A national agency equips public technical colleges and the repair shops of transport bodies with welding equipment. It needs a six-axis arc welding robot arm that rides on its own floor track, so that one arm can weld long frames without moving the work. It will buy 200 units a year by open tender.

The units stand on ordinary concrete floors, inside a fence, among dust and spatter. Local staff must be able to lift out a damaged arm, put in a spare, plug it in without risk of a wrong connection and find its zero positions again. The end of the arm has to pass between fixture uprights. If the carriage overruns at full speed, the track must stop it without damage.

The welding source, wire feeder and hose are already there; the hose hangs from a boom over the track. The torch belongs to the delivery, and other tools must fit the same tool face. The control cabinet is tendered separately.

| Need | Target or limit |
|---|---|
| Payload | 6 kg, centre of mass up to 80 mm beyond the tool face and 50 mm off its axis |
| Seams reached | 500 to 1,200 mm above the floor, 700 to 1,200 mm from the arm's turning axis; tool face down, torch turned any way |
| Track | at least 900 mm of travel at 0.25 m/s |
| Swing of the arm | at least 300° |
| Repeatability | ±0.1 mm at the tool face, track at rest |
| Width of the wrist and the 250 mm behind it | at most 200 mm, without torch |
| Welding | 300 A, 1.2 mm wire |
| Tool face | ISO 9409-1-40-4-M6 |
| Floor space, without the arm's swing | 2,300 × 1,400 mm |
| Floor out of level | up to 5 mm |
| Mass | unit 900 kg; arm within a 250 kg hoist |
| Supply | 200 V three-phase, motors 9.4 kW in all |
| Safety | ISO 10218-1, IEC 60204-1 |

## Design

**Reach sets the height**

I start at the torch. Its nozzle ends 511 mm below the wrist's centre when the tool face looks down, and 22 mm to one side. For a seam 1,200 mm high and 1,200 mm out, the wrist therefore stands at 1,711 mm and, with the torch turned the wrong way, at 1,222 mm from the turning axis.

The shoulder axis sits 155 mm forward of the turning axis. A lower arm of 755 mm and a forearm of 635 mm with a 135 mm offset give 755 + √(635² + 135²) = 1,404 mm from shoulder to wrist. If the base stands straight on the carriage, the shoulder is 765 mm up and the far corner asks for 1,426 mm. It can't be reached. A 260 mm riser lifts the shoulder to 1,025 mm, and the same corner asks for 1,268 mm. I take the riser, welded from plate, because a longer arm would load every joint behind it.

**What the joints carry**

The worst static case is the arm stretched out level. With estimated masses, the moment about the shoulder is 14 × 0.38 + 21 × 0.80 + 7 × 1.2 + 2 × 1.4 + 6 × 1.58 = 43 kg m, or 420 N m. I reckon on 440 with the harness. A cycloidal reducer of 495 N m carries it, with 1,237 N m for acceleration. The 4.8 N m motor drives it through 125:1 and a 17 to 19 tooth pair, 140:1 in all, which gives 670 N m before losses. At 175°/s it turns at 4,080 rpm of its 5,000.

The elbow needs about 105 N m and gets a 245 N m cycloidal reducer at 126:1. Its motor could sit at the shoulder and work through a parallel rod. That would save 4.5 kg × 0.755 m, 33 N m, but the rod limits how far the forearm folds. The motor stays at the elbow.

The turning joint has to leave its middle free for cables. I use a hollow cycloidal reducer, 490 N m, with the motor off centre and a 20 to 60 tooth pair. The stretched arm has about 60 kg m² about this axis, so full speed takes some 0.4 s at rated torque.

Turret, lower arm, forearm and wrist are each dowelled or pinned to the piece that turns them. At shoulder, elbow and wrist, steel rings spread the screws' load over the aluminium.

**A slim wrist**

With motors directly on the bending axis, one 100 mm motor each side of a 120 mm fork would make the wrist 320 mm wide. Instead, both 100 W motors lie across the forearm, 214 and 168 mm behind the axis, and drive 3 mm pitch belts under the side covers. The width is 173 mm.

The bending joint must hold 6 kg at 182 mm, 10.7 N m, and a little over 1 N m for the wrist itself. The motor gives 0.32 × 80 = 25.6 N m before losses, and I rate the joint at 18. The tool joint is driven by a cross shaft on the bending axis and a pair of mitre gears. Bending therefore turns the tool by an eightieth of the angle, which the controller has to correct.

The forearm rolls on a hollow strain wave unit. Five 4 mm leads pass through it in a tube that turns with the forearm, and they take the twist over half a metre.

**The track**

A toothed belt is the simple way to pull the carriage. A steel-cord belt stretches about 0.4% at its allowable load, 4 mm over a metre. A twentieth of that load already shifts the arm 0.2 mm, twice the repeatability. I use a hardened helical rack, module 2, with a 34-tooth pinion and a 20:1 gearbox. The gearbox slides in slots, and jack screws set the backlash.

The frame is two 90 × 8 square tubes, three cross tubes and six feet. The carriage runs on size 45 rails, 690 mm apart. The rack's rebate is milled together with the left rail's groove after welding, so both stay parallel.

At 0.3 m/s the 470 kg on the rails carry 21 J. The motor's rotor, geared up, brings the estimate to 93 J. A polyurethane buffer rated at 120 J takes that with about 5 kN, below the 6 kN that I allow on the teeth. Limit switches act 10 mm past the stroke, the buffers 30 mm later. That leaves 0.1 s to cut the drive; still pushing with 3 kN, it would add 135 J over the buffer's 45 mm.

The turning joint has a replaceable 20 mm pin as its stop. It is struck 26 mm above its boss, so it yields at 20³/6 × 300 to 400 / 26, 15 to 20 kN, which should spare the iron. At full speed the stretched arm brings some 280 J; whether pin, boss and rib stop that must still be worked out.

**Making 200 a year**

This number suits sand casting. Base, gear case and turret are ductile iron; lower arm, elbow, forearm and wrist are A356 in T6. They need 1° of draft, 2 mm of stock on milled faces and cores that can be held. The lower arm's 7 mm wall comes from casting. At the shoulder cover's opening, the section modulus is still roughly 90,000 mm³, and the peak 1,237 N m makes only about 14 N/mm² in bending, against some 60 that the alloy bears in fatigue. Frame, riser and carriage are S235, laser cut or sawn, and their locating faces are milled. Round parts are turned, and flat covers are laser cut. Motors, reducers, rails, chain, belts and crash mount are bought.

**Wiring, assembly and exchange**

A drag chain brings the arm's cables to a panel on the riser. Its four sockets differ in size, so no plug fits the wrong one. The arm's three plugs are screwed on behind the panel. To change an arm, staff drive it to zero, take the hose and the crash switch's plug off the torch, open the panel, undo the three plugs and one earth wire, take out four M16 screws and hoist the arm by an M12 eye bolt on top of the elbow. If its drives are dead, they release one brake at a time and swing it to zero with the hoist on the elbow. The release switches aren't in the wiring yet; the cabinet has to bring them. By estimate, the arm's centre of mass is then about 520 mm above its foot. Eye bolts in the base would sit some 500 mm below it, so the arm could tip over in the slings, and the turret would overhang them. The elbow's eye is nearly a metre above the centre of mass and 30 mm behind it, so the arm hangs about 2° off upright. The eye bolt is rated at 340 kg. The lift puts about 140 N m on the shoulder and 80 on the elbow, which their brakes hold. The hook stays on until the base is screwed down. The plugs leave through a 120 mm hole. Every arm joint has a pair of reamed holes for a 4 mm gauge pin at zero; the carriage has an 8 mm pair.

The track is levelled first, then rails, carriage, drive and riser follow. The base is wired on the bench. The arm is built from the turret outward, and the belts go on once the wrist is in, with their motors slid forward. The belt covers and the torch come last.

**Checked against the brief**

- Payload: met at the rated torques, with the least margin at the shoulder, 440 of 495 N m.
- Seams: met for the arm, 1,268 of 1,404 mm at the far corner; the nearest seam asks for 523 mm, and the folded arm comes in to about 250. The hose is to be tested: with the torch turned back under the forearm, it has little more than 100 mm above the torch to bend away. The buyer has yet to give its bend radius; if that is larger, the mount needs an angled inlet.
- Track: met, 1,000 mm at 0.3 m/s. The stop after an overrun is met by estimate, 93 J of the buffer's 120, but only if the cabinet cuts the drive in time, which its builder must show.
- Swing: met, 330°.
- Repeatability: to be tested. At full reach, 0.1 mm in 1,654 is 0.2 arc minutes at the turning joint; its reducer's maker must first state the lost motion.
- Wrist width: met, 173 mm.
- Welding: to be tested in long seams. 300 A makes 2.1 A/mm² in the copper neck, but 5.7 in the brass diffuser, where the gas holes leave 53 mm². If it overheats, it must be made of copper.
- Tool face: met, four M6 on a 40 mm circle, a 25 mm recess and a 6 mm pin hole.
- Floor space: met, 2,000 × 1,196 mm.
- Uneven floor: met; the feet adjust over 8 mm.
- Mass: met by estimate, 730 kg for the unit and 160 to 180 kg for the arm.
- Supply: met, exactly 9.4 kW.
- Safety: to be assessed. The earth wires pass no bearing and no plug.

Weak spots remain. The 5 kW track motor could push 13 kN, far more than needed, so I limit its drive to 3 kN, 6 kN at peak, in the parameters that go to the cabinet's builder. Rails and rack lie open to spatter; caps, scrapers and an oiling felt pinion help, but there is no bellows. The carriage has tabs for one, and it must be added before release. Shoulder, elbow and the three wrist joints have no hard stops and rely on safely limited drives, which the cabinet's tender must demand. With the torch turned back, it strikes the forearm once the wrist bends past about 120° of its 130°, so the same parameters bar that corner in the controller. The screws at the wrist's bending joint hold 52 N m by friction against a 43 N m peak. The elbow's thick bosses may keep a shrinkage void, so I'll section the first castings, also through the eye bolt's thread. If a crash has cracked the elbow or the lower arm, the arm must not hang from that eye bolt and has to come off piece by piece. That need stays open until a lifting frame for the turret is designed.

design.py (build123d, millimetres) builds the pieces and their assembly, and ends with product, the parts list, where each made piece names the folder of its shop programs. Its other words: bodies: what moves as one, the first standing still; joins: how the copies of a body hold; joints: a tree, each at 0 in the pose drawn; flexible: thin and springy; stops: copies that meet at the end of a range; couples: gears, screws, belts and cables; cables: drawn only; order: each copy with the way it comes from, and how far; show: about six seconds of the product at work; stands: false if it is held, hung or bolted down; mounted: what a wall, door or bench holds; along: threaded on before the wire is fixed; in_place: wound, tied or threaded where it sits; yearly: how many are made in a year; spec: the ratings, loads, sizes and flows of such a product; drives: what moves each axis; tools: tool points with their payload; tolerances: datums, sizes and fits that matter, by piece. Part 1 of 6:

FILE: design.py
"""Six-axis arc welding arm, 6 kg payload, on a rack-driven floor track."""

import math
from functools import cache
from typing import NamedTuple

from build123d import *


UP, DOWN, NEAR, FAR, FRONT, BACK = (0, 0, 1), (0, 0, -1), (0, -1, 0), (0, 1, 0), (1, 0, 0), (-1, 0, 0)
STANDING = (Align.CENTER, Align.CENTER, Align.MIN)
HANGING = (Align.CENTER, Align.CENTER, Align.MAX)
CENTRE = [(0, 0)]

# ---------------------------------------------------------------- axes
TRAVEL, LIMIT, OVERTRAVEL = 500, 510, 540  # each way along the track: working stroke, limit switches, buffers
DECK_Z, RISER_H = 225, 260  # top of the carriage
SHOULDER_X, SHOULDER_H = 155, 540  # J2 from the middle of the base's foot
LOWER_ARM_L, ELBOW_OFFSET, FOREARM_L, FLANGE_L = 755, 135, 635, 95
LEAN, RISE = 15.2, 6.3
BASE_Z = DECK_Z + RISER_H
TURRET_Z = BASE_Z + 140  # face between J1 gear case and turret
J2_Z = BASE_Z + SHOULDER_H - TURRET_Z

ON_DECK = Pos(0, 0, DECK_Z)
BASE = Pos(0, 0, BASE_Z)
TURRET = Pos(0, 0, TURRET_Z)
LOWER_ARM = TURRET * Pos(SHOULDER_X, 0, J2_Z) * Rot(0, -LEAN, 0)
ELBOW = LOWER_ARM * Pos(0, 0, LOWER_ARM_L) * Rot(0, LEAN - RISE, 0)
FOREARM = ELBOW * Pos(0, 0, ELBOW_OFFSET)
WRIST = FOREARM * Pos(FOREARM_L, 0, 0)

# ---------------------------------------------------------------- shop standards
DRAFT, STOCK, LEAD_IN = 1, 2, 0.6  # castings' draft and machining stock; chamfer at the mouth of a seat
EDGE_BREAK = 0.3  # on the cut edges that a hand meets
PLAY = 0.02  # off the diameter of a spigot
BORED_UP_TO, MILLED_PLAY = 100, 0.06  # a larger seat is circled out with an end mill, and is so much wider
TIGHT = 0.015  # interference under a ball bearing's inner ring; its outer ring is a slip fit
PITCH = {3: 0.5, 4: 0.7, 5: 0.8, 6: 1, 8: 1.25, 10: 1.5, 12: 1.75, 16: 2, 20: 2.5}
CLEAR = {3: 3.4, 4: 4.5, 5: 5.5, 6: 6.6, 8: 9, 10: 11, 12: 13.5, 16: 17.5, 20: 22}
HEAD = {3: 5.5, 4: 7, 5: 8.5, 6: 10, 8: 13, 10: 16, 12: 18, 16: 24, 20: 30}  # ISO 4762
KEY = {3: 2.5, 4: 3, 5: 4, 6: 5, 8: 6, 10: 8, 12: 10, 16: 14, 20: 17}
SINK = 2.24  # ISO 10642 head, in diameters


def polar(radius, angle, centre=(0, 0)):
    return centre[0] + radius * math.cos(math.radians(angle)), centre[1] + radius * math.sin(math.radians(angle))


def ring(circle, count, start=0, centre=(0, 0)):
    return [polar(circle / 2, start + 360 * k / count, centre) for k in range(count)]


def corners(half_a, half_b, centre=(0, 0)):
    return [(centre[0] + i * half_a, centre[1] + j * half_b) for i, j in ((1, 1), (-1, 1), (-1, -1), (1, -1))]


def row(pitch, count):
    return [(k - (count - 1) / 2) * pitch for k in range(count)]


def point(way, level, spot):
    """A spot on the face that looks along way: (x, y) on a level face, (x, z) on a side, (y, z) on an end."""
    a, b = spot
    return Vector(a, b, level) if way[2] else Vector(a, level, b) if way[1] else Vector(level, a, b)


def face_plane(way, level):
    return Plane.XY.offset(level) if way[2] else Plane.XZ.offset(-level) if way[1] else Plane.YZ.offset(level)


class Holes(NamedTuple):
    """Like holes in one face. kind: drill, sink (countersunk), tap, ream, pocket (milled) or seat (bored, with a lead-in)."""

    way: tuple
    level: float
    spots: list
    d: float
    depth: float
    kind: str = "drill"
    through: bool = False
    head: tuple = (0, 0)  # counterbore: diameter, depth
    pitch: float = 0

    def mouths(self, sunk=0):
        return [Plane(point(self.way, self.level, spot) - Vector(self.way) * sunk, z_dir=self.way).location for spot in self.spots]

    @property
    def drilled(self):
        """Depth of the tap drill."""
        return self.depth + (0 if self.through else 3 * self.pitch)

    def threads(self):
        return [{"male": False, "d": self.d, "pitch": self.pitch, "from": list(a.position), "to": list(b.position)} for a, b in zip(self.mouths(), self.mouths(self.depth))]


def tapped(way, level, spots, size, depth, through=False, pitch=0):
    return Holes(way, level, spots, size, depth, "tap", through, pitch=pitch or PITCH[size])


def clearance(way, level, spots, size, depth, sunk=0):
    return Holes(way, level, spots, CLEAR[size], depth, "drill", True, (HEAD[size] + (0.5 if size < 8 else 2), sunk) if sunk else (0, 0))


def countersunk(way, level, spots, size, depth):
    return Holes(way, level, spots, CLEAR[size], depth, "sink", True, (SINK * size + 0.1, 0))


def seat(way, level, spot, d, depth, through=False):
    return Holes(way, level, [spot], d + MILLED_PLAY * (d > BORED_UP_TO), depth, "seat", through)


def pocket(way, level, spot, d, depth, through=False):
    return Holes(way, level, [spot], d, depth, "pocket", through)


def zero_hole(way, level, spot, depth, through=False):
    """One of a pair across a joint: at the axis's zero a gauge pin slides through both"""
    return Holes(way, level, [spot], 4, depth, "ream", through)


def holding_holes(way, level, reach):
    """Screws hold a plate on the machine's table while it is faced; their heads lie deep in the countersinks"""
    return Holes(way, level, corners(reach, reach), CLEAR[6], 20, "sink", True, (24, 0))


def spread(centres, spots):
    return [(a + u, b + v) for a, b in centres for u, v in spots]


def drill(*patterns):
    """Cuts hole patterns into the part being built."""
    for holes in patterns:
        with Locations(*holes.mouths()):
            Cylinder(holes.d / 2, holes.depth, align=HANGING, mode=Mode.SUBTRACT)
            if holes.kind == "tap" and not holes.through:
                Cylinder((holes.d - holes.pitch) / 2, holes.drilled, align=HANGING, mode=Mode.SUBTRACT)
            if holes.kind == "sink":
                Cone(holes.d / 2, holes.head[0] / 2, (holes.head[0] - holes.d) / 2, align=HANGING, mode=Mode.SUBTRACT)
            elif holes.kind == "seat":
                Cone(holes.d / 2, holes.d / 2 + LEAD_IN, LEAD_IN, align=HANGING, mode=Mode.SUBTRACT)
            elif holes.head[0]:
                Cylinder(holes.head[0] / 2, holes.head[1], align=HANGING, mode=Mode.SUBTRACT)


class Cut(NamedTuple):
    """A flat milled down to level, from height above it, inside an outline."""

    way: tuple
    level: float
    shape: list
    height: float = STOCK + 3


def mill(*cuts):
    for cut in cuts:
        extrude(face_plane(cut.way, cut.level) * outline(cut.shape), cut.height, dir=cut.way, mode=Mode.SUBTRACT)


def box(a0, a1, b0, b1, radius=0):
    return [(a0, b0, radius), (a1, b0, radius), (a1, b1, radius), (a0, b1, radius)]


def outline(points):
    """A polygon of corners (a, b) or (a, b, radius)."""
    with BuildSketch() as shape:
        with BuildLine():
            Polyline(*[p[:2] for p in points], close=True)
        make_face()
        for p in points:
            if p[2:] and p[2]:
                fillet(shape.vertices().sort_by_distance((*p[:2], 0))[0], p[2])
    return shape.sketch


def wrap(wheels, inset=0):
    """The outline that runs anticlockwise round circles (a, b, radius); a negative radius is a hollow."""
    wheels = [(Vector(a, b), r - inset) for a, b, r in wheels]
    normals = [(d - c).normalized().rotate(Axis.Z, -math.degrees(math.acos((r - s) / (d - c).length))) for (c, r), (d, s) in zip(wheels, wheels[1:] + wheels[:1])]
    with BuildSketch() as shape:
        with BuildLine():
            for k, (c, r) in enumerate(wheels):
                d, s = wheels[(k + 1) % len(wheels)]
                TangentArc(c + normals[k - 1] * r, c + normals[k] * r, tangent=normals[k - 1].rotate(Axis.Z, 90))
                Line(c + normals[k] * r, d + normals[k] * s)
        make_face()
    return shape.sketch


def disc(d, centre=(0, 0)):
    with BuildSketch() as shape:
        with Locations(centre):
            Circle(d / 2)
    return shape.sketch


def slab(shape, way, start, end, edge=0, draft=DRAFT):
    """A shape drawn from one level to another with draft, its far edge rounded."""
    direction = Vector([abs(v) for v in way]) * math.copysign(1, end - start)
    foot = (face_plane(way, start) * shape).face()
    with BuildPart() as block:
        extrude(foot if foot.normal_at().dot(direction) > 0 else Face(foot.wrapped.Reversed()), abs(end - start), taper=draft)
        if edge:
            fillet(block.faces().sort_by(Axis((0, 0, 0), direction))[-1].edges(), edge)
    return block.part


def turned(profile):
    """A solid of revolution about z from corners (diameter, z)."""
    with BuildPart() as round_piece:
        revolve(Plane.XZ * outline([(d / 2, *rest) for d, *rest in profile]), Axis.Z)
    return round_piece.part


def plate(shape, thickness, *patterns):
    with BuildPart() as flat:
        extrude(shape, thickness, dir=UP)
        drill(*patterns)
    return flat.part


def strip(points, thickness):
    """A sheet's section along its centre line, bent to an inside radius of one thickness."""
    with BuildSketch() as section:
        with BuildLine():
            FilletPolyline(*points, radius=1.5 * thickness)
        trace(line_width=thickness)
    return section.sketch


def aimed(origin, way, toward, turn=0):
    """A place whose z points along way and whose x points toward, then turned."""
    return Plane(origin, x_dir=toward, z_dir=way).location * Rot(0, 0, turn)


def upright(origin, way):
    """A place for a plate that stands on its edge and looks along way."""
    return aimed(origin, way, Vector(UP).cross(Vector(way)))


class Gear(NamedTuple):
    module: float
    teeth: int
    helix: float = 0
    thinned: float = 0.04  # in modules

    @property
    def radius(self):
        return self.module * self.teeth / 2 / math.cos(math.radians(self.helix))

    @property
    def tip(self):
        return 2 * (self.radius + self.module)

    @property
    def backlash(self):
        return self.thinned * self.module

    def half_tooth(self, r):
        """Half the angle of a tooth at radius r, in degrees; 20 degree involute."""
        pressure = math.atan(math.tan(math.radians(20)) / math.cos(math.radians(self.helix)))
        there = math.acos(min(self.radius * math.cos(pressure) / r, 1))
        return math.degrees(math.pi / 2 / self.teeth - self.backlash / 2 / self.radius + math.tan(pressure) - pressure - math.tan(there) + there)


def gear_outline(gear):
    """Involute teeth, the first on +x."""
    root, tip, step = gear.radius - 1.25 * gear.module, gear.tip / 2, 360 / gear.teeth
    low = max(root + 0.2 * gear.module, gear.radius * math.cos(math.radians(20)))
    left, right = ([polar(r, side * gear.half_tooth(r)) for r in (root, low, (2 * low + tip) / 3, tip)] for side in (1, -1))
    with BuildLine() as tooth:
        for flank in (right, left):
            Line(*flank[:2])
            ThreePointArc(*flank[1:])
        Line(right[3], left[3])
        Line(left[0], polar(root, step - gear.half_tooth(root)))
    return Face(Wire([edge.rotate(Axis.Z, k * step) for k in range(gear.teeth) for edge in tooth.edges()]))


def tooth_gaps(gear, start, end):
    """What the hob takes out of a spur wheel between two heights."""
    gaps = Face(Wire.make_circle(gear.tip / 2 + 1), [gear_outline(gear).outer_wire()])
    return Solid.extrude(Pos(0, 0, start) * gaps, (0, 0, end - start))


# ---------------------------------------------------------------- standard parts
@cache
def make_screw(standard, size, length):
    """ISO 4762 cap, ISO 10642 countersunk, ISO 7380 button, ISO 4017 hexagon or ISO 4026 set screw."""
    end = min(0.12 * size, 0.6)
    shank = [(0, -length), (size - 2 * end, -length), (size, end - length)]
    head, key = {
        "ISO4762": ([(size, 0), (HEAD[size], 0), (HEAD[size], 0.9 * size), (HEAD[size] - 0.2 * size, size), (0, size)], KEY[size]),
        "ISO10642": ([(size, -(SINK - 1) * size / 2), (SINK * size, 0), (0, 0)], 0.64 * size),
        "ISO7380": ([(size, 0), (1.9 * size, 0), (1.9 * size, 0.1 * size), (1.5 * size, 0.37 * size), (0.8 * size, 0.55 * size), (0, 0.55 * size)], 0.62 * size),
        "ISO4017": ([(size, 0), (0, 0)], 0),
        "ISO4026": ([(size, 0), (0, 0)], 0.5 * size),
    }[standard]
    with BuildPart() as screw:
        add(turned(shank + head))
        with BuildSketch(Plane.XY.offset(head[-1][1])):
            RegularPolygon((key or 1.5 * size) / 2, 6, major_radius=False)
        if key:
            extrude(amount=-0.45 * size, mode=Mode.SUBTRACT)
        else:
            extrude(amount=0.625 * size)
    return screw.part


@cache
def make_hexagon(across, bore, height):
    """A nut or a tapped standoff."""
    with BuildPart() as nut:
        with BuildSketch():
            RegularPolygon(across / 2, 6, major_radius=False)
            Circle(bore / 2, mode=Mode.SUBTRACT)
        extrude(amount=height)
    return nut.part


@cache
def make_ring(bore, outside, width):
    return turned([(bore, 0), (outside, 0), (outside, width), (bore, width)])


@cache
def make_dowel(d, length):
    end = d / 10
    return turned([(0, 0), (d - 2 * end, 0), (d, end), (d, length - end), (d - 2 * end, length), (0, length)])


def make_diamond_pin(d, length):
    """The second pin of a pair: its shank is pressed in, and its upper half is relieved along x, toward the first."""
    with BuildPart() as pin:
        add(turned([(0, 0), (d - 1, 0), (d + PLAY, 0.5), (d + PLAY, length / 2), (d, length / 2), (d, length - 0.5), (d - 1, length), (0, length)]))
        with BuildSketch(Plane.XY.offset(length / 2)):
            Circle(d)
            add(outline([(0.4 * d, 0), (0, 0.65 * d), (-0.4 * d, 0), (0, -0.65 * d)]), mode=Mode.SUBTRACT)
        extrude(amount=length / 2, mode=Mode.SUBTRACT)
    return pin.part


def raceway(bore, outside, width, play=0):
    """The inner ring's outside, with the groove in which the balls run."""
    land, floor = (bore + share * (outside - bore) + play for share in (0.325, 0.2))
    return [(land, 0.2 * width + play), (floor, 0.35 * width + play), (floor, 0.65 * width - play), (land, 0.8 * width - play)]


def make_inner_ring(bore, outside, width):
    groove = raceway(bore, outside, width)
    return turned([(bore, 0), (groove[0][0], 0), *groove, (groove[0][0], width), (bore, width)])


def make_outer_ring(bore, outside, width):
    """With its balls and shields."""
    balls, shoulder = raceway(bore, outside, width, 0.1), outside - 0.325 * (outside - bore)
    return turned([(balls[0][0], 0.3), (shoulder, 0.3), (shoulder, 0), (outside, 0), (outside, width), (shoulder, width), (shoulder, width - 0.3), (balls[0][0], width - 0.3), *balls[::-1]])


@cache
def make_lip_seal(shaft, outside, width):
    """Its rubber jacket is 0.2 larger than its seat; the air side lies on z = 0."""
    wall, jacket = (outside - shaft) / 4, outside + 0.2
    return turned([(shaft + wall / 2, 0), (jacket, 0), (jacket, width), (outside - wall, width), (outside - wall, width / 4), (shaft + 1.5 * wall, width / 4),
                   (shaft + 1.5 * wall, 0.9 * width), (shaft, 0.9 * width), (shaft, 0.7 * width), (shaft + wall / 2, width / 2)])


@cache
def make_grease_plug():
    """DIN 908 M10x1."""
    with BuildPart() as plug:
        add(turned([(0, -8), (10, -8), (10, 0), (14, 0), (14, 3), (0, 3)]))
        with BuildSketch(Plane.XY.offset(3)):
            RegularPolygon(2.5, 6, major_radius=False)
        extrude(amount=-5, mode=Mode.SUBTRACT)
    return plug.part


def make_taper_plug():
    """DIN 906 M10x1."""
    with BuildPart() as plug:
        add(turned([(0, -8), (9, -8), (10, -7.5), (10, -0.5), (9, 0), (0, 0)]))
        with BuildSketch():
            RegularPolygon(2.5, 6, major_radius=False)
        extrude(amount=-4, mode=Mode.SUBTRACT)
    return plug.part


NIPPLE_THREAD = (8, 1, 5.5)  # diameter, pitch, length


def make_grease_nipple():
    """DIN 71412 A."""
    d, _, length = NIPPLE_THREAD
    with BuildPart() as nipple:
        add(turned([(2.5, -length), (d - 1.2, -length), (d, 0.6 - length), (d, 3), (6, 3), (4.9, 4.4), (4.9, 5.8), (6.5, 6.8), (6.5, 7.9), (3.2, 10.5), (0, 10.5), (0, 3), (2.5, 3)]))
        add(make_hexagon(9, d - 1, 3), rotation=(0, 0, 30))
    return nipple.part


def nipple_thread(way, level, spot, depth, through=False):
    return tapped(way, level, [spot], NIPPLE_THREAD[0], depth, through, NIPPLE_THREAD[1])


def make_o_ring(bore, cord):
    with BuildPart() as seal:
        Torus((bore + cord) / 2, cord / 2)
    return seal.part


def make_circlip(groove, thickness, lug, back):
    """DIN 471, sprung into its groove; the gap is on -y."""
    inner, eyes = groove / 2, [polar(groove / 2 + lug - 2.5, -90 + side * 10) for side in (-1, 1)]
    with BuildPart() as clip:
        with BuildSketch():
            add(disc(groove + 1.6 * back, (0, 0.2 * back)))
            add(disc(groove + 2 * lug) & outline(box(-8, 8, -groove, 0)))
            Circle(inner, mode=Mode.SUBTRACT)
            add(outline(box(-3, 3, -groove, 0)), mode=Mode.SUBTRACT)
            with Locations(*eyes):
                Circle(1.25, mode=Mode.SUBTRACT)
        extrude(amount=thickness)
    return clip.part


def make_grommet(hole, wall, *bores):
    """Its groove takes the wall from z = 0 down; it grips a cable in each bore (x, y, diameter)."""
    with BuildPart() as grommet:
        add(turned([(0, 2), (hole + 6, 2), (hole + 8, 0), (hole, 0), (hole, -wall), (hole + 2, -wall), (hole, -wall - 2), (0, -wall - 2)]))
        drill(*[Holes(UP, 2, [(x, y)], d, wall + 4) for x, y, d in bores])
    return grommet.part


def make_sheet_grommet(hole, wall, bore):
    """Its groove takes the sheet from z = 0 down."""
    flange = hole + 4
    return turned([(bore, 2, 0.4), (flange, 2, 0.8), (flange, 0, 0.8), (hole, 0), (hole, -wall), (flange, -wall, 0.8), (flange, -wall - 2, 0.8), (bore, -wall - 2, 0.4)])


TERMINAL_T, TERMINAL_NECK, TERMINAL_BARREL, TERMINAL_SLEEVE = 1, 13, (5.6, 6.2), (6.7, 13.5)  # barrel and sleeve: diameter, length


def make_ring_terminal():
    """For an M6 screw; the wire leaves along +x."""
    d, length = TERMINAL_BARREL
    with BuildPart() as terminal:
        extrude(disc(12) + outline(box(0, TERMINAL_NECK - 0.2, -0.425 * d, 0.425 * d)) - disc(6.4), TERMINAL_T, dir=UP)
        extrude(Plane.YZ.offset(TERMINAL_NECK - 0.8) * (disc(d, (0, d / 2)) - disc(d - 2 * TERMINAL_T, (0, d / 2))), length, dir=FRONT)
    return terminal.part


def make_terminal_sleeve():
    (d, length), middle = TERMINAL_SLEEVE, (0, TERMINAL_BARREL[0] / 2)
    with BuildPart() as sleeve:
        extrude(Plane.YZ.offset(TERMINAL_NECK) * (disc(d, middle) - disc(TERMINAL_BARREL[0] + 0.06, middle)), length, dir=FRONT)
    return sleeve.part


P_CLIP_T = 1.2
P_CLIP_LEGS = 2 * P_CLIP_T + 0.2


class Clip(NamedTuple):
    bore: float

    @property
    def z(self):
        return self.bore / 2 + P_CLIP_T

    @property
    def reach(self):
        """From the cables to the screw."""
        return self.bore / 2 + 8


SWITCH_CLIP, WRIST_CLIP, CRASH_CLIP = Clip(8), Clip(12), Clip(4)


def make_p_clip(size):
    """The cables run along y, and the screw is at +x."""
    loop, bend, low, high, end = (size.bore + P_CLIP_T) / 2, 1 + P_CLIP_T / 2, P_CLIP_T / 2, P_CLIP_LEGS - P_CLIP_T / 2, size.reach + 5
    fall = math.degrees(math.asin((size.z - high - bend) / (loop + bend)))
    knee = polar(loop + bend, fall)[0]
    with BuildPart() as clip:
        with BuildLine(Plane.XZ) as path:
            Line((end, low), (0, low))
            CenterArc((0, size.z), loop, -90, -270 - fall)
            CenterArc((knee, high + bend), bend, 180 - fall, 90 + fall)
            Line((knee, high), (end, high))
        with BuildSketch(Plane((end, 0, low), x_dir=FAR, z_dir=BACK)):
            Rectangle(10, P_CLIP_T)
        sweep(path=path.line)
        drill(Holes(UP, P_CLIP_LEGS, [(size.reach, 0)], 4.4, P_CLIP_LEGS))
        fillet(clip.edges().filter_by(Axis.Z).group_by(Axis.X)[-1], 4)
    return clip.part


@cache
def make_blind_plug(hole):
    return turned([(0, 0), (hole + 0.5, 0), (hole + 0.5, -6), (hole - 1.5, -7), (hole - 4, -7), (hole - 4, -2), (0, -2)])


class Plug(NamedTuple):
    """A keyed connector. A round one is screwed to its socket; a flat one latches."""

    rating: str
    thread: int = 0
    flat: tuple = ()  # length, width, height

    @property
    def width(self):
        return 1.4 * self.thread if self.thread else self.flat[1]

    @property
    def pitch(self):
        return 1.5 if self.thread > 25 else 1 if self.thread > 8 else 0.75

    @property
    def outlet(self):
        """Where the cable leaves an angled or flat one, along +x."""
        return (1.2 * self.thread, 0, 1.1 * self.thread) if self.thread else (self.flat[0] / 2 + 2.5, 0, self.flat[2] - 3)


# Plugs that lie near each other differ in size, so that none fits the wrong socket
POWER_23, POWER_17, POWER_12 = (Plug(f"6 contacts, 630 V, {amps} A", thread) for thread, amps in ((23, 30), (17, 20), (12, 8)))
SIGNAL_17, SIGNAL_12, SIGNAL_8 = (Plug(f"{contacts} contacts, 30 V, for an encoder", thread) for thread, contacts in ((17, 9), (12, 8), (8, 6)))
FLAT_POWER, FLAT_SIGNAL = Plug("6 contacts, 250 V, 5 A", flat=(14, 11, 9)), Plug("6 contacts, 30 V, for an encoder", flat=(11, 9, 9))
FLAT_WALL, FLAT_SOCKET_H, FLAT_BARB = 1, 6, [(0, 1), (0.45, 1), (0.45, 1.4), (0, 2.6)]


class Servo(NamedTuple):
    """An AC servo motor. Its face is z = 0, the shaft points up, the sockets look along +x."""

    name: str
    side: float
    corner: float
    length: float
    cap: tuple  # encoder: diameter, length
    pilot: float
    circle: float
    screw: int
    flange: float
    shaft: tuple  # diameter, length
    key: tuple  # width, height above the shaft, start, length; no width: a flat 0.5 deep
    plugs: tuple  # power with brake, encoder
    grams: int

    @property
    def brake_z(self):
        return -0.68 * (self.length - self.cap[1])

    @property
    def cap_z(self):
        return self.cap[1] - self.length

    @property
    def holes(self):
        return clearance(DOWN, -self.flange, ring(self.circle, 4, 45), self.screw, self.flange)

    def spots(self, centre):
        return ring(self.circle, 4, 45, centre)

    @property
    def sockets(self):
        """Power with brake, then encoder; z of each points out of the motor, x toward the shaft's end."""
        middle, (power, encoder) = (self.brake_z + self.cap_z) / 2, (plug.width for plug in self.plugs)
        return [Plane((self.side / 2, 0, z), x_dir=UP, z_dir=FRONT).location for z in (middle, min(middle - (power + encoder) / 2 - 3, self.cap_z - 0.4 * encoder - 1))]


TRACK_MOTOR = Servo("AC servo motor 5 kW, 200 V, 24 N m, 2000 rpm, with 24 V brake 30 N m and absolute encoder", 170, 10, 218, (94, 23), 114.3, 200, 12, 20, (35, 60), (10, 3, 10, 45), (POWER_23, SIGNAL_17), 23000)
MAIN_MOTOR = Servo("AC servo motor 1.5 kW, 200 V, 4.8 N m, 3000 rpm rated, 5000 top, with oil seal, 24 V brake 8 N m and absolute encoder", 120, 16, 170, (94, 30), 110, 130, 8, 12, (19, 35), (6, 2.5, 8, 22), (POWER_23, SIGNAL_17), 7300)
ELBOW_MOTOR = Servo("AC servo motor 1 kW, 200 V, 3.2 N m, 3000 rpm rated, 5000 top, with oil seal, 24 V brake 4 N m and absolute encoder", 100, 7, 150, (76, 28), 95, 115, 6, 10, (19, 35), (6, 2.5, 8, 22), (POWER_17, SIGNAL_12), 4500)
ROLL_MOTOR = Servo("AC servo motor 200 W, 200 V, 0.64 N m, 6000 rpm top, with oil seal, 24 V brake 1.3 N m and absolute encoder", 60, 3, 94, (56, 18), 50, 70, 4, 7, (11, 30), (0, 0, 8, 22), (POWER_12, SIGNAL_8), 1200)
WRIST_MOTOR = Servo("AC servo motor 100 W, 200 V, 0.32 N m, 6000 rpm top, with 24 V brake 0.32 N m and absolute encoder", 40, 3, 100, (38, 20), 30, 46, 3, 5, (8, 25), (0, 0, 14, 11), (FLAT_POWER, FLAT_SIGNAL), 620)
PILOT_H = 2.5  # of every motor


def motor_section(motor, relieved=True):
    with BuildSketch() as section:
        Rectangle(motor.side, motor.side)
        chamfer(section.vertices(), motor.corner)
        if relieved:  # a flute along each corner gives room for the screws and their driver
            reach = HEAD[motor.screw] / 2 + 1
            with PolarLocations(motor.circle / 2 + math.sqrt(2) * reach, 4, 45, rotate=False):
                RectangleRounded(4 * reach, 4 * reach, reach, mode=Mode.SUBTRACT)
    return section.sketch


def flat_socket(plug, play=0):
    """With a barb on each long side, as it lies in its plug."""
    length, width = (size - 2 * FLAT_WALL + 2 * play for size in plug.flat[:2])
    with BuildPart() as socket:
        Box(length, width, FLAT_SOCKET_H + play, align=STANDING)
        for side in (-1, 1):
            extrude(Plane.YZ * outline([(side * (width / 2 + out), z) for out, z in FLAT_BARB]), 2 + play, both=True)
    return socket.part


def motor_socket(motor, which):
    plug, neck = motor.plugs[which], (motor.side - motor.cap[0]) / 2 + 3
    with BuildPart() as socket:
        with Locations(motor.sockets[which]):
            if plug.thread:
                Cylinder(plug.thread / 2, plug.thread / 2, align=STANDING)
                Cylinder(plug.thread / 2 + 1, neck, align=HANGING)
            else:
                add(flat_socket(plug), rotation=(0, 0, 90))
                Box(plug.flat[1], plug.flat[0], neck, align=HANGING)
    return socket.part


@cache
def make_stator(motor):
    with BuildPart() as stator:
        extrude(motor_section(motor, False), -motor.flange)
        extrude(motor_section(motor), motor.brake_z)
        Cylinder((motor.pilot - PLAY) / 2, PILOT_H, align=STANDING)
        drill(motor.holes, Holes(UP, PILOT_H, CENTRE, motor.shaft[0] + 3.1, motor.length), Holes(UP, -motor.flange, CENTRE, 0.55 * motor.side + 1, motor.length))
    return stator.part


@cache
def make_brake(motor):
    with BuildPart() as brake:
        extrude(Pos(0, 0, motor.brake_z) * motor_section(motor), motor.cap_z - motor.brake_z)
        add(motor_socket(motor, 0))
        drill(Holes(UP, motor.brake_z, CENTRE, motor.shaft[0] + 0.1, motor.length))
    return brake.part


@cache
def make_encoder(motor):
    with BuildPart() as encoder:
        add(turned([(0, -motor.length), (motor.cap[0], -motor.length, 0.05 * motor.cap[0]), (motor.cap[0], motor.cap_z), (0, motor.cap_z)]))
        add(motor_socket(motor, 1))
        extrude(Pos(0, 0, motor.cap_z) * motor_section(motor), motor.length, mode=Mode.SUBTRACT)
        drill(Holes(UP, motor.cap_z, CENTRE, motor.shaft[0] + 0.1, motor.cap[1] / 2))
    return encoder.part


@cache
def make_rotor(motor):
    """With its key (DIN 6885) or its flat on +x."""
    (d, length), (key, high, start, long), core = motor.shaft, motor.key, 0.55 * motor.side
    tail, collar = motor.cap_z - motor.cap[1] / 2 + 1, PILOT_H + 1.5
    with BuildPart() as rotor:
        add(turned([(0, tail), (d, tail), (d, motor.brake_z + 1), (core, motor.brake_z + 1), (core, -motor.flange - 1), (d + 3, -motor.flange - 1), (d + 3, collar),
                    (d - PLAY / 2, collar), (d - PLAY / 2, length - 0.5), (d - 1, length), (0, length)]))
        if key:
            with BuildSketch(Plane.YZ):
                with Locations((0, start + long / 2)):
                    SlotOverall(long, key - PLAY, rotation=90)
            extrude(amount=d / 2 + high)
        else:
            mill(Cut(FRONT, d / 2 - 0.5, box(-d, d, start, start + long)))
    return rotor.part


@cache
def make_plug(plug):
    """Angled or flat."""
    d, (reach, _, high) = plug.thread, plug.outlet
    with BuildPart() as shell:
        if d:
            add(turned([(d, 0), (plug.width, 0), (plug.width, 0.5 * d), (1.15 * d, 0.6 * d), (1.15 * d, 1.6 * d, 0.3 * d), (0, 1.6 * d), (0, 0.55 * d), (d, 0.55 * d)]))
        else:
            Box(*plug.flat, align=STANDING)
        extrude(Plane.YZ * disc(0.86 * d or 5.5, (0, high)), reach, dir=FRONT)
        if not d:
            add(flat_socket(plug, 0.05), mode=Mode.SUBTRACT)
    return shell.part


STRAIGHT_PLUG_L = 1.5  # in threads


def make_straight_plug(plug):
    d = plug.thread
    return turned([(d, 0), (1.24 * d, 0), (1.24 * d, 0.6 * d), (d, 0.7 * d), (d, 1.2 * d), (0.6 * d, STRAIGHT_PLUG_L * d), (0, STRAIGHT_PLUG_L * d), (0, 0.55 * d), (d, 0.55 * d)])


class Reducer(NamedTuple):
    """A closed reducer with its own output bearing. The flange stands on z = 0; the output looks up."""

    name: str
    ratio: float
    flange: tuple  # diameter, thickness
    screws: tuple  # circle, count, size
    body: float
    depth: float
    height: float  # of the output face
    output: float
    threads: tuple  # circle, count, size, first angle
    bore: float  # round the input
    grams: tuple  # case, output, input

    def flange_spots(self, centre=(0, 0)):
        return ring(*self.screws[:2], 180 / self.screws[1], centre)

    def output_spots(self, centre=(0, 0)):
        return ring(*self.threads[:2], self.threads[3], centre)

    @property
    def holes(self):
        return clearance(UP, self.flange[1], self.flange_spots(), self.screws[2], self.flange[1])

    @property
    def output_threads(self):
        return tapped(UP, self.height, self.output_spots(), self.threads[2], 2 * self.threads[2])

    def pin_spot(self, centre=(0, 0)):
        """Between two screws of the J2 and J3 outputs."""
        return polar(self.threads[0] / 2, self.threads[3] + 180 / self.threads[1], centre)

    @property
    def outlet(self):
        """The old grease leaves J2 and J3 through the middle of the output"""
        return tapped(UP, self.height, CENTRE, 10, 10, pitch=1)

    @property
    def o_ring(self):
        """Bore and cord of the ring that seals the spigot of J2, J3 and J4."""
        return self.body - 3, 2


J1_MOTOR_ANGLE = 258
J1_UNIT = Reducer("cycloidal reducer, hollow, size 50C, 41 to 1, 490 N m, 1225 N m peak, main bearings 1764 N m", 41, (222, 22), (204, 8, 10), 182, 30, 50, 170, (150, 12, 10, J1_MOTOR_ANGLE - 6), 54.2, (7200, 6000, 1400))
J2_UNIT = Reducer("cycloidal reducer, size 170, 125 to 1, 495 N m, 1237 N m peak, main bearings 2430 N m", 125, (170, 20), (158, 16, 6), 146, 25, 40, 118, (80, 9, 10, 0), 16.2, (5200, 3400, 100))
J3_UNIT = Reducer("cycloidal reducer, size 25N, 126 to 1, 245 N m, 612 N m peak, main bearings 784 N m", 126, (133, 18), (123, 16, 5), 113, 28, 34, 94, (64, 9, 8, 0), 18.4, (2100, 1600, 150))
J4_UNIT = Reducer("strain wave reducer, sealed hollow-shaft gear unit, size 20, 50 to 1, 25 N m", 50, (95, 8), (84, 12, 3), 74, 25.5, 19, 62, (46, 8, 4, 0), 26.2, (938, 276, 120))
J5_UNIT = Reducer("strain wave reducer, shaft unit 17, 80 to 1, 22 N m", 80, (79, 6), (71, 8, 3), 62, 3, 27, 44, (25, 6, 4, 0), 12.2, (440, 228, 12))
J6_UNIT = Reducer("strain wave reducer, shaft unit 14, 80 to 1, 7.8 N m", 80, (77, 7), (68, 8, 3), 54, 26, 19, 45, (34, 8, 3, 22.5), 12.2, (440, 160, 40))
PROUD = 4  # an output stands so far out of its case
O_RING_Z, O_RING_GROOVE = -8, 2.7


def make_reducer_case(unit, *patterns, grooved=False):
    top, body, (rim, thick) = unit.height - PROUD, unit.body - PLAY, unit.flange
    with BuildPart() as case:
        add(turned([(unit.bore, -unit.depth), (body - 1.6, -unit.depth), (body, 0.8 - unit.depth), (body, 0), (rim - PLAY, 0), (rim - PLAY, thick), (body, thick), (body, top - 0.8), (body - 1.6, top),
                    (unit.output + 0.1, top), (unit.output + 0.1, 2), (unit.bore, 2)]))
        if grooved:
            add(Pos(0, 0, O_RING_Z - O_RING_GROOVE / 2) * make_ring(unit.o_ring[0], rim, O_RING_GROOVE), mode=Mode.SUBTRACT)
        drill(unit.holes, *patterns)
    return case.part


def make_reducer_output(unit, *patterns, hollow=False, pin=None):
    rim, bore = unit.output - PLAY, unit.bore * hollow
    with BuildPart() as output:
        add(turned([(bore, 2.1), (rim, 2.1), (rim, unit.height - 0.5), (rim - 1, unit.height), (bore, unit.height)]))
        drill(unit.output_threads, *patterns)
        if pin:
            drill(Holes(UP, unit.height, [unit.pin_spot()], pin[0], pin[1] / 2 + 1), unit.outlet, Holes(UP, unit.height, CENTRE, 6, unit.height), Holes(DOWN, 0, CENTRE, unit.bore, 6))
    return output.part


# ---------------------------------------------------------------- base and J1
DRUM_D, BASE_H, FOOT, FOOT_H, LUG = 325, 153, 340, 26, 52
WEB_Z = (25, 45)  # the floor that carries the reducer
BASE_BOLTS = corners(150, 150)  # M16 on a 300 square
STOP_R, STOP_BOSS, STOP_Z, STOP_PIN, STOP_SLEEVE = 135, 19, 66, (20, 80), (19.5, 32, 44)  # J1 stop; the pin is struck 26 above its boss, so that it bends first
BASE_SOLE = Cut(DOWN, 0, box(-180, 180, -180, 180))
BASE_RIM = Cut(UP, BASE_H, box(-170, 170, -170, 170))
BASE_SEAT = pocket(UP, WEB_Z[1] + STOCK, (0, 0), J1_UNIT.flange[0] + 4, STOCK)
BASE_BORE = seat(UP, WEB_Z[1], (0, 0), J1_UNIT.body, WEB_Z[1] - WEB_Z[0], True)
BASE_DRAINS = Holes(UP, WEB_Z[1] + STOCK, ring(2 * STOP_R, 4, 45), 7, WEB_Z[1] + STOCK - WEB_Z[0], through=True)
BASE_UNIT_THREADS = tapped(UP, WEB_Z[1], J1_UNIT.flange_spots(), 10, WEB_Z[1] - WEB_Z[0], True)
BASE_FOOT_HOLES = clearance(UP, FOOT_H, BASE_BOLTS, 16, FOOT_H, 16.5)
BASE_ZERO = zero_hole(BACK, -DRUM_D / 2, (0, TURRET_Z - BASE_Z - 8), 12, True)
BASE_DOWELS = Holes(DOWN, 0, [(-115, -150), (115, 150)], 8, 14, "ream")
BASE_STOP_HOLE = Holes(UP, STOP_Z, [(-STOP_R, 0)], STOP_PIN[0], STOP_PIN[1] - STOP_SLEEVE[2], "ream")
STOP_HOLE_POINT = [(0, 0), (0, -4.3), (STOP_PIN[0] - 0.5, -0.75), (STOP_PIN[0] - 0.5, 0)]  # what the drill leaves under the reamed length
BASE_DRIFT_HOLE = Holes(DOWN, WEB_Z[0], BASE_STOP_HOLE.spots, 10, STOP_Z - BASE_STOP_HOLE.depth - WEB_Z[0], through=True)  # a bent pin is driven out through it


@cache
def base_pattern():
    half, waist = FOOT / 2, FOOT / 2 - 5
    side = [(half, -half, 16), (half, LUG - half, 4), (waist, LUG + 8 - half, 4), (waist, half - LUG - 8, 4), (half, half - LUG, 4)]
    foot = [(*tuple(Vector(a, b).rotate(Axis.Z, turn))[:2], r) for turn in (0, 90, 180, 270) for a, b, r in side]
    lean = (BASE_H - FOOT_H) * math.tan(math.radians(DRAFT))
    with BuildPart() as base:
        add(slab(outline(foot), UP, -STOCK, FOOT_H))
        add(turned([(0, FOOT_H), (DRUM_D + lean, FOOT_H), (DRUM_D - lean, BASE_H + STOCK), (0, BASE_H + STOCK)]))
    return base.part


def base_core():
    cored, floor = J1_UNIT.body - 3 * STOCK, WEB_Z[1] + STOCK
    with BuildPart() as core:
        add(turned([(0, -STOCK), (300, -STOCK), (298, WEB_Z[0], 6), (cored, WEB_Z[0]), (cored, floor), (303, floor, 3), (307, BASE_H + STOCK), (0, BASE_H + STOCK)]))
        add(slab(wrap([(-STOP_R, 0, STOP_BOSS), (-DRUM_D / 2, 0, STOP_BOSS + 4)]), UP, floor - 1, STOP_Z), mode=Mode.SUBTRACT)  # the stop pin's boss
    return core.part


def make_base():
    with BuildPart() as base:
        add(base_pattern())
        add(base_core(), mode=Mode.SUBTRACT)
        mill(BASE_SOLE, BASE_RIM)
        drill(BASE_SEAT, BASE_BORE, BASE_DRAINS, BASE_UNIT_THREADS, BASE_FOOT_HOLES, BASE_DOWELS, BASE_STOP_HOLE, BASE_DRIFT_HOLE, BASE_ZERO)
        with Locations(*BASE_STOP_HOLE.mouths(BASE_STOP_HOLE.depth)):
            add(turned(STOP_HOLE_POINT), mode=Mode.SUBTRACT)
    return base.part


J1_PINION, J1_WHEEL = Gear(2, 20), Gear(2, 60)
J1_MOTOR_AT = polar(J1_PINION.radius + J1_WHEEL.radius, J1_MOTOR_ANGLE)
J1_SEAT_Z = BASE_Z + WEB_Z[1] - TURRET_Z
J1_OUTPUT_Z = J1_SEAT_Z + J1_UNIT.height
J1_TEETH = (-35, -19)  # from the motor's face
J1_TUBE_SEAL = (40, 62, 7)
J1_SEAL_SEAT = Holes(DOWN, -J1_UNIT.depth, CENTRE, *J1_TUBE_SEAL[1:])
J1_OUTLET = tapped(DOWN, -J1_UNIT.depth, [polar(48, 90)], 10, J1_UNIT.depth + 2, True, 1)  # the old grease leaves below the reducer, into the riser
GEAR_CASE_D, GEAR_CASE_ROOF, GEAR_CASE_HUB, REGISTER = 296, 16, 192, 3
GEAR_CASE_LOW = J1_OUTPUT_Z - REGISTER
J1_RIB_END, J1_RIB_W, J1_RIB_ROOT = STOP_R + 7, 24, 4  # runs out from the hub, and meets the stop pin's sleeve at 168 degrees
TURRET_BOLTS = [polar(132, angle) for angle in (35, 60, 95, 125, 155, 185, 212, 305, 325)]
TURRET_PINS = [polar(132, angle) for angle in (0, 170)]
JUNCTION_AT, JUNCTION, JUNCTION_EARS = (0, 82), (72, 40, 66), 44  # the harness branches here
JUNCTION_SPOTS = [(JUNCTION_AT[0] + side * JUNCTION_EARS, JUNCTION_AT[1]) for side in (-1, 1)]
TRUNK_PLUGS = {"power": (-16, Plug("23 contacts, 400 V, 23 A", 30)), "signal": (20, Plug("19 contacts, 60 V", 20))}  # along the junction's top
GEAR_CASE_TOP = Cut(UP, 0, box(-155, 155, -155, 155))
GEAR_CASE_SOLE = Cut(DOWN, GEAR_CASE_LOW, box(-115, 150, -118, 105))
GEAR_CASE_BOLTS = clearance(UP, 0, J1_UNIT.output_spots()[2:11], 10, -J1_OUTPUT_Z, 11)
GEAR_CASE_PILOT = seat(UP, 0, J1_MOTOR_AT, MAIN_MOTOR.pilot, REGISTER)
GEAR_CASE_POCKET = pocket(UP, -REGISTER, J1_MOTOR_AT, J1_PINION.tip + 4, 36)
GEAR_CASE_BORE = seat(DOWN, -GEAR_CASE_ROOF, (0, 0), 38, GEAR_CASE_ROOF, True)
GEAR_CASE_THREADS = [tapped(UP, 0, MAIN_MOTOR.spots(J1_MOTOR_AT), 8, GEAR_CASE_ROOF + 3), tapped(UP, 0, TURRET_BOLTS, 10, GEAR_CASE_ROOF, True),
                     tapped(UP, 0, JUNCTION_SPOTS, 4, 8), tapped(UP, 0, [polar(45, 150)], 10, GEAR_CASE_ROOF, True, 1), tapped(UP, 0, [(-100, 0), (100, -8), (100, 8)], 6, 11)]
GEAR_CASE_DOWELS = Holes(UP, 0, TURRET_PINS, 8, 10, "ream")
GEAR_CASE_DRAINS = Holes(UP, 0, [polar(122, angle) for angle in (50, 140, 198, 342)], 7, GEAR_CASE_ROOF, through=True)
GEAR_CASE_REGISTER = seat(DOWN, GEAR_CASE_LOW, (0, 0), J1_UNIT.output, REGISTER)
GEAR_CASE_ZERO = zero_hole(BACK, -GEAR_CASE_D / 2, (0, -8), 10)


@cache
def gear_case_pattern():
    with BuildSketch() as hub:
        add(wrap([(0, 0, GEAR_CASE_HUB / 2), (*J1_MOTOR_AT, 34)]))
        add(outline(box(0, J1_RIB_END, -J1_RIB_W / 2, J1_RIB_W / 2, 4)))
        fillet(hub.vertices().sort_by_distance((GEAR_CASE_HUB / 2, 0, 0))[:2], 2 * J1_RIB_ROOT)
    with BuildPart() as case:
        add(slab(disc(GEAR_CASE_D), UP, STOCK, -GEAR_CASE_ROOF))
        add(slab(hub.sketch, UP, -GEAR_CASE_ROOF, GEAR_CASE_LOW - STOCK))
        fillet(case.faces().filter_by(Plane.XY).sort_by(Axis.Z)[1].inner_wires()[0].edges(), J1_RIB_ROOT)
    return case.part


def gear_case_core():
    return slab(disc(J1_WHEEL.tip + 7), UP, GEAR_CASE_LOW - STOCK, -GEAR_CASE_ROOF, 2)


def make_gear_case():
    """Holds the J1 grease; its faces toward reducer and motor are sealed with liquid gasket."""
    with BuildPart() as case:
        add(gear_case_pattern())
        add(gear_case_core(), mode=Mode.SUBTRACT)
        mill(GEAR_CASE_TOP, GEAR_CASE_SOLE)
        drill(GEAR_CASE_REGISTER, GEAR_CASE_PILOT, GEAR_CASE_POCKET, GEAR_CASE_BORE, GEAR_CASE_BOLTS, *GEAR_CASE_THREADS, GEAR_CASE_DOWELS, GEAR_CASE_DRAINS, GEAR_CASE_ZERO)
    return case.part


def make_j1_centre_gear():
    low, high = (z - J1_SEAT_Z for z in J1_TEETH)
    with BuildPart() as gear:
        add(turned([(42, 4), (54, 4), (54, low), (J1_WHEEL.tip, low), (J1_WHEEL.tip, high), (42, high)]))
        add(tooth_gaps(J1_WHEEL, low, high), mode=Mode.SUBTRACT)
    return gear.part


J1_TUBE_END, J1_TUBE_FIT = J1_SEAT_Z - J1_UNIT.depth - 2, GEAR_CASE_BORE.d + 0.07
J1_TUBE = [(35, J1_TUBE_END), (38, J1_TUBE_END), (40, J1_TUBE_END + 2), (40, -GEAR_CASE_ROOF), (J1_TUBE_FIT, -GEAR_CASE_ROOF), (J1_TUBE_FIT, -1.5), (37, -0.5), (35, -0.5), (33, -1.5), (33, J1_TUBE_END + 1)]


def make_j1_cable_tube():
    return turned(J1_TUBE)


KEYWAY = (6, 12.3)  # DIN 6885 for a 19 shaft: width, height from the axis
J1_PINION_PROFILE = [(20, 4), (33, 4), (34, 4.5), (34, 18), (J1_PINION.tip, 18), (J1_PINION.tip, 36), (20, 36), (19, 35.5), (19, 4.5)]
J1_PINION_THREAD = tapped(FRONT, 17, [(0, 12)], 5, 8, True)


def make_j1_pinion():
    with BuildPart() as pinion:
        add(turned(J1_PINION_PROFILE))
        add(tooth_gaps(J1_PINION, 18, 36), mode=Mode.SUBTRACT)
        mill(Cut(UP, 4, box(0, KEYWAY[1], -KEYWAY[0] / 2, KEYWAY[0] / 2), 32))
        drill(J1_PINION_THREAD)
    return pinion.part


@cache
def make_turret_junction():
    with BuildPart() as block:
        extrude(outline(box(-JUNCTION[0] / 2, JUNCTION[0] / 2, -JUNCTION[1] / 2, JUNCTION[1] / 2, 4)), JUNCTION[2])
        extrude(outline(box(-JUNCTION_EARS - 6, JUNCTION_EARS + 6, -7, 7, 4)), 4)
        for x, plug in TRUNK_PLUGS.values():
            with Locations((x, 0, JUNCTION[2])):
                Cylinder(plug.thread / 2, plug.thread / 2, align=STANDING)
        drill(clearance(UP, 4, [(-JUNCTION_EARS, 0), (JUNCTION_EARS, 0)], 4, 4))
    return block.part


# ---------------------------------------------------------------- harness guides over J2 and J3
# A bracket on each side of the joint clamps the cables, and holds their conduit out past the motor's end. Its z runs along the conduit from the wall, its x toward its blade.
CONDUIT_D, BUNDLE_D, GUIDE_W, GUIDE_L, GUIDE_Z = 28.5, 21, 40, 24, (62, 138)
BLADE_X, BLADE_T, BLADE_W, BLADE_L, BLADE_FOOT, BLADE_SCREWS = 24, 4, 44, 150, 34, (-13, 13)
BLADE_SECTION = [(BLADE_X + BLADE_T / 2, BLADE_L), (BLADE_X + BLADE_T / 2, BLADE_T / 2), (BLADE_X + BLADE_FOOT, BLADE_T / 2)]
BLADE_FOOT_HOLES = clearance(UP, BLADE_T, [(BLADE_X + BLADE_FOOT - 12, y) for y in BLADE_SCREWS], 5, BLADE_T)
BLADE_HOLES = clearance(FRONT, BLADE_X + BLADE_T, [(y, z) for z in GUIDE_Z for y in BLADE_SCREWS], 5, BLADE_T)
GUIDE_THREADS = tapped(FRONT, BLADE_X, [(y, 0) for y in BLADE_SCREWS], 5, 10)
TRUNKS, ARM_EARTH, ELBOW_EARTH = [(-5, 0, 11), (6.5, 0, 8)], (2, -8, 4.5), (2, 8, 4.5)  # where each cable lies in the bundle, and its diameter


def blade_threads(place, depth, through=False):
    """In a wall that looks along +y."""
    return tapped(FAR, place.position.Y, [(round(at.X, 3), round(at.Z, 3)) for at in ((place * hole).position for hole in BLADE_FOOT_HOLES.mouths())], 5, depth, through)


def make_harness_bracket():
    with BuildPart() as bracket:
        extrude(Plane.XZ * strip(BLADE_SECTION, BLADE_T), BLADE_W / 2, both=True)
        drill(BLADE_FOOT_HOLES, BLADE_HOLES)
    return bracket.part


def make_conduit_holder(bore):
    """The conduit turns in the outer half, held by a rib in one of its grooves; a narrower inner half squeezes the cables. Base and lid are drawn shut as one"""
    with BuildPart() as holder:
        extrude(disc(GUIDE_W) + outline(box(0, BLADE_X, -GUIDE_W / 2, GUIDE_W / 2)), GUIDE_L / 2, both=True)
        drill(Holes(UP, GUIDE_L / 2, CENTRE, bore, GUIDE_L, head=(CONDUIT_D, GUIDE_L / 2)), GUIDE_THREADS)
    return holder.part


# ---------------------------------------------------------------- turret and J2
TURRET_L, TURRET_W, TURRET_H, TURRET_WALL = 368, 330, 165, 8
TURRET_DISC, TURRET_FLOOR, TURRET_SOLE, TURRET_SOLE_D = 365, 30, 43, 290
SHOULDER_R, UPRIGHT_X, UPRIGHT_Y = 97, 58, (-60, 50)
SLOPE_X, SLOPE = 65, 1 / 6  # the near front of the turret falls away under the lower arm
J2 = (SHOULDER_X, J2_Z)
J2_PINION, J2_WHEEL, J2_MOTOR_ANGLE = Gear(1.25, 17, thinned=0.05), Gear(1.25, 19, thinned=0.05), 252
J2_MOTOR_AT = polar(J2_PINION.radius + J2_WHEEL.radius, J2_MOTOR_ANGLE, J2)
OUTPUT_Y = -82  # faces of the J2 and J3 outputs

J2_SEAT_Y, J2_MOTOR_Y, J2_ROOM_Y = OUTPUT_Y + J2_UNIT.height, 54, 22
INPUT_SEAL, J2_BEARING, J2_BOSS_Y = (30, 47, 7), (30, 37, 12), 14  # the pinion runs in a needle bearing of its own
TURRET_RIB, J2_ZERO_R = [(UPRIGHT_X, TURRET_H), (106, TURRET_FLOOR), (180, TURRET_FLOOR), (180, TURRET_H)], 90.5  # a rib carries each side of the upright down to the floor
TURRET_COVER_SPOTS = [(x, side * y) for x, y in ((-172, 90), (-110, 153), (22, 153)) for side in (-1, 1)]
TURRET_OPENING = box(-165, 47, -144, 144, 14)
TURRET_FACE = Cut(DOWN, 0, box(-150, 150, -150, 150))
TURRET_PAD, TURRET_PAD_SHAPE = Cut(FAR, J2_MOTOR_Y, box(65, 245, 255, 490)), [(*J2, 77), (92, 303, 12), (188, 283, 12)]
TURRET_BOLT_HOLES = clearance(UP, TURRET_FLOOR, TURRET_BOLTS, 10, TURRET_FLOOR)
TURRET_DOWELS = Holes(DOWN, 0, TURRET_PINS, 8, 12, "ream")
TURRET_ACCESS = Holes(UP, TURRET_H, [spot for spot in TURRET_BOLTS if spot[0] > 50], 18, 22, through=True)  # for the driver
TURRET_COVER_THREADS = tapped(UP, TURRET_H, TURRET_COVER_SPOTS, 5, 12, True)  # through the deck and its fillet, so that the rim freezes evenly
J2_RECESS = pocket(NEAR, UPRIGHT_Y[0], J2, J2_UNIT.flange[0] + 1, J2_SEAT_Y - UPRIGHT_Y[0])
J2_BORE = seat(NEAR, J2_SEAT_Y, J2, J2_UNIT.body, J2_UNIT.depth + 2)
J2_THREADS = tapped(NEAR, J2_SEAT_Y, J2_UNIT.flange_spots(J2), 6, 17)
J2_PILOT = seat(FAR, J2_MOTOR_Y, J2_MOTOR_AT, MAIN_MOTOR.pilot, REGISTER)
J2_SEAL_SEAT = seat(FAR, J2_MOTOR_Y - REGISTER, J2_MOTOR_AT, INPUT_SEAL[1], 21)
J2_SHAFT_HOLE = pocket(FAR, J2_SEAL_SEAT.level - J2_SEAL_SEAT.depth, J2_MOTOR_AT, 33, 3, True)
J2_BEARING_SEAT = seat(NEAR, J2_BOSS_Y, J2_MOTOR_AT, J2_BEARING[1] - 2 * TIGHT, J2_BEARING[2] + 1)  # bored with the reducer's seat; the motor finds its place from it
TURRET_ZERO = zero_hole(NEAR, UPRIGHT_Y[0], polar(J2_ZERO_R, 90, J2), 10)
J2_MOTOR_THREADS = tapped(FAR, J2_MOTOR_Y, MAIN_MOTOR.spots(J2_MOTOR_AT), 8, 16)
J2_GREASE = tapped(FAR, J2_MOTOR_Y, [polar(52, 90, J2)], 10, J2_MOTOR_Y - J2_ROOM_Y, True, 1)
TURRET_CABLE_HOLE = pocket(FAR, UPRIGHT_Y[1], (122, 228), 50, TURRET_WALL, True)
J2_LEADS, BUNDLE_OFF = [(-13, -6, 9), (-15, 4, 6)], 8  # where the motor's leads and the bundle lie in the grommet
TURRET_BLADE = aimed(point(FAR, UPRIGHT_Y[1], TURRET_CABLE_HOLE.spots[0]), FAR, FRONT) * Pos(BUNDLE_OFF, 0)
TURRET_BLADE_THREADS = blade_threads(TURRET_BLADE, TURRET_WALL, True)
TURRET_BORES = J2_LEADS + [(a + BUNDLE_OFF, b, d) for a, b, d in (*TRUNKS, ARM_EARTH, ELBOW_EARTH)]
BOARD, BOARD_T, BOARD_Z, BOARD_SPOTS, BOARD_PLUG, STANDOFF = (70, 44), 1.6, 115, corners(31, 18), (16, 12), 15  # holds the encoders' backup cell, on the back wall under the cover
TURRET_BOARD_HOLES = countersunk(BACK, -TURRET_L / 2 - 1.6, spread([(0, BOARD_Z)], BOARD_SPOTS), 3, TURRET_WALL + 1.6)


@cache
def turret_pattern():
    half, side, lean = TURRET_L / 2 + 2, TURRET_W / 2, 3
    low, top = TURRET_SOLE - 2, TURRET_H + lean
    body = [(-half, low, 4), (half - 15, low), (half, low + 15), (half, top, 4), (-half, top, 4)]
    upright = wrap([(*J2, SHOULDER_R), (UPRIGHT_X + 22, 112, 22), (157, 112, 22)])
    with BuildPart() as turret:
        add(slab(outline(body), FAR, 0, side, 3))
        add(slab(outline(body), FAR, 0, -side, 3))
        extrude(outline([(half + 2, -68), (122, -side - 2), (half + 2, -side - 2)]), 2 * TURRET_H, dir=UP, mode=Mode.SUBTRACT)  # the near front corner is cut off
        add(turned([(0, -STOCK), (TURRET_SOLE_D, -STOCK), (TURRET_SOLE_D + 2, 14), (TURRET_DISC, 15.5), (TURRET_DISC, 29, 12), (322, low + 7), (0, low + 7)]))
        add(slab(upright, FAR, 0, UPRIGHT_Y[0], 8))
        add(slab(upright, FAR, 0, UPRIGHT_Y[1], 17))
        add(slab(wrap(TURRET_PAD_SHAPE), FAR, UPRIGHT_Y[1] - 4, J2_MOTOR_Y + STOCK))
    return turret.part


def turret_slope(top, side):
    """What lies above the slope, on the near side."""
    with BuildPart() as wedge:
        extrude(face_plane(NEAR, side) * outline([(SLOPE_X, top), (200, top - SLOPE * (200 - SLOPE_X)), (200, top + 1), (SLOPE_X, top + 1)]), 175 + side, dir=NEAR)
    return wedge.part


def turret_seat_print():
    """Sand that forms the flat seat of the cover and the slope."""
    with BuildPart() as sand:
        extrude(Pos(0, 0, TURRET_H) * outline([(-200, -175), (200, -175), (200, -60), (UPRIGHT_X - 1, -60), (UPRIGHT_X - 1, 51), (200, 51), (200, 175), (-200, 175)]), 4, dir=UP)
        add(turret_slope(TURRET_H, UPRIGHT_Y[0]))
    return sand.part


@cache
def turret_core():
    half, side, deck = TURRET_L / 2 - TURRET_WALL, TURRET_W / 2 - TURRET_WALL, TURRET_H - 10
    inside = [(-half, -side, 8), (119, -side, 8), (half - 2, -68, 8), (half - 2, side, 8), (-half, side, 8)]
    with BuildPart() as core:
        add(slab(outline(inside), UP, TURRET_SOLE + 10, deck, 5, 0))
        add(turret_slope(deck, UPRIGHT_Y[0] + TURRET_WALL), mode=Mode.SUBTRACT)
        add(slab(disc(2 * side - 4), UP, TURRET_SOLE + 11, TURRET_FLOOR, 5, 0))
        add(slab(disc(224), UP, -3 * STOCK, TURRET_FLOOR, 0, 0))
        add(slab(outline([(*spot, 24) for spot in corners(63, 63, J1_MOTOR_AT)]), UP, -3 * STOCK, deck, 0, 0))
        add(slab(outline(corners(63, 40, (J1_MOTOR_AT[0], -side + 35))), UP, -3 * STOCK, 14, 0, 0))  # the J1 motor breaks through the sole's rim
        add(slab(outline(TURRET_OPENING), UP, deck - 1, TURRET_H + 1, 0, 0))
        for y in (UPRIGHT_Y[0], UPRIGHT_Y[1] - TURRET_WALL):
            extrude(face_plane(FAR, y) * outline(TURRET_RIB), TURRET_WALL, dir=FAR, mode=Mode.SUBTRACT)
        with BuildSketch(face_plane(FAR, UPRIGHT_Y[1] - TURRET_WALL)):
            add(outline([(UPRIGHT_X + 12, 140), (172, 140), (222, 350), (UPRIGHT_X + 12, 350)]))
            add(disc(2 * SHOULDER_R - 6, J2), mode=Mode.SUBTRACT)
        extrude(amount=UPRIGHT_Y[1] - UPRIGHT_Y[0] - 2 * TURRET_WALL)
    return core.part


def shoulder_core():
    with BuildPart() as core:
        add(slab(disc(J2_UNIT.body - 3 * STOCK, J2), FAR, UPRIGHT_Y[0], J2_ROOM_Y, 6))
        add(slab(disc(J2_RECESS.d - 3 * STOCK, J2), FAR, UPRIGHT_Y[0], J2_SEAT_Y - STOCK))
        add(slab(disc(54, J2_MOTOR_AT), FAR, J2_ROOM_Y, J2_BOSS_Y, draft=3), mode=Mode.SUBTRACT)
    return core.part


def make_turret():
    with BuildPart() as turret:
        add(turret_pattern())
        for sand in (turret_core(), turret_seat_print(), shoulder_core()):
            add(sand, mode=Mode.SUBTRACT)
        mill(TURRET_FACE, TURRET_PAD)
        drill(TURRET_BOLT_HOLES, TURRET_DOWELS, TURRET_ACCESS, TURRET_COVER_THREADS, J2_RECESS, J2_BORE, J2_THREADS, J2_PILOT, J2_SEAL_SEAT, J2_SHAFT_HOLE, J2_BEARING_SEAT, J2_MOTOR_THREADS, J2_GREASE,
              TURRET_CABLE_HOLE, TURRET_BLADE_THREADS, TURRET_BOARD_HOLES, TURRET_ZERO)
    return turret.part


COVER_T, HUMP_H, HUMP_W, SKIRT_H = 6, 36, 280, 17
TURRET_COVER_PLAN = box(-192, UPRIGHT_X - 2, -173, 173, 8)
TURRET_COVER_HOLES = countersunk(UP, COVER_T, TURRET_COVER_SPOTS, 5, COVER_T)


def hump(wall):
    """The rise over the J1 motor; with a wall, the room under it."""
    half, front = HUMP_W / 2 - wall, UPRIGHT_X - 3 - wall
    with BuildPart() as rise:
        add(slab(outline([(-80, -half), (front - 19, -half, 4), (front, 19 - half, 4), (front, half - 19, 4), (front - 19, half, 4), (-80, half)]), UP, 0, HUMP_H - wall, 3, 1.5))
        split(bisect_by=Plane((-71 + 1.5 * wall, 0, COVER_T), z_dir=(-30, 0, 33)), keep=Keep.BOTTOM)
    return rise.part


@cache
def turret_cover_pattern():
    with BuildPart() as cover:
        add(slab(outline(TURRET_COVER_PLAN), UP, -SKIRT_H, COVER_T, 2))
        extrude(face_plane(FAR, 200) * outline([(-200, -SKIRT_H), (-180, -SKIRT_H), (-45, 0), (70, 0), (70, -30), (-200, -30)]), 400, dir=NEAR, mode=Mode.SUBTRACT)  # the skirt runs out
        add(slab(outline(box(-187.5, 80, -168, 168, 3)), UP, -SKIRT_H - 1, 0), mode=Mode.SUBTRACT)
        add(hump(0))
        add(hump(4.5), mode=Mode.SUBTRACT)
    return cover.part


def make_turret_cover():
    with BuildPart() as cover:
        add(turret_cover_pattern())
        drill(TURRET_COVER_HOLES)
    return cover.part


J2_TEETH = (J2_MOTOR_Y - J2_SEAT_Y - J2_UNIT.depth - 16, J2_MOTOR_Y - J2_SEAT_Y - J2_UNIT.depth - 2)  # from the motor's face
INPUT_HUB = [(20, 4), (29, 4), (30, 4.5)]  # runs in the input seal
INPUT_BORE = [(0, 37), (25.5, 37), (25.5, 33), (19, 33), (19, 4.5)]  # the keyway and the grinding wheel run out in an undercut
J2_PINION_PROFILE = INPUT_HUB + [(30, 39.5), (J2_PINION.tip, 43), (17.5, 43), (17.5, J2_TEETH[0]), (J2_PINION.tip, J2_TEETH[0]), (J2_PINION.tip, J2_TEETH[1]), (0, J2_TEETH[1]), (0, 40.4), (18, 37)] + INPUT_BORE[1:]
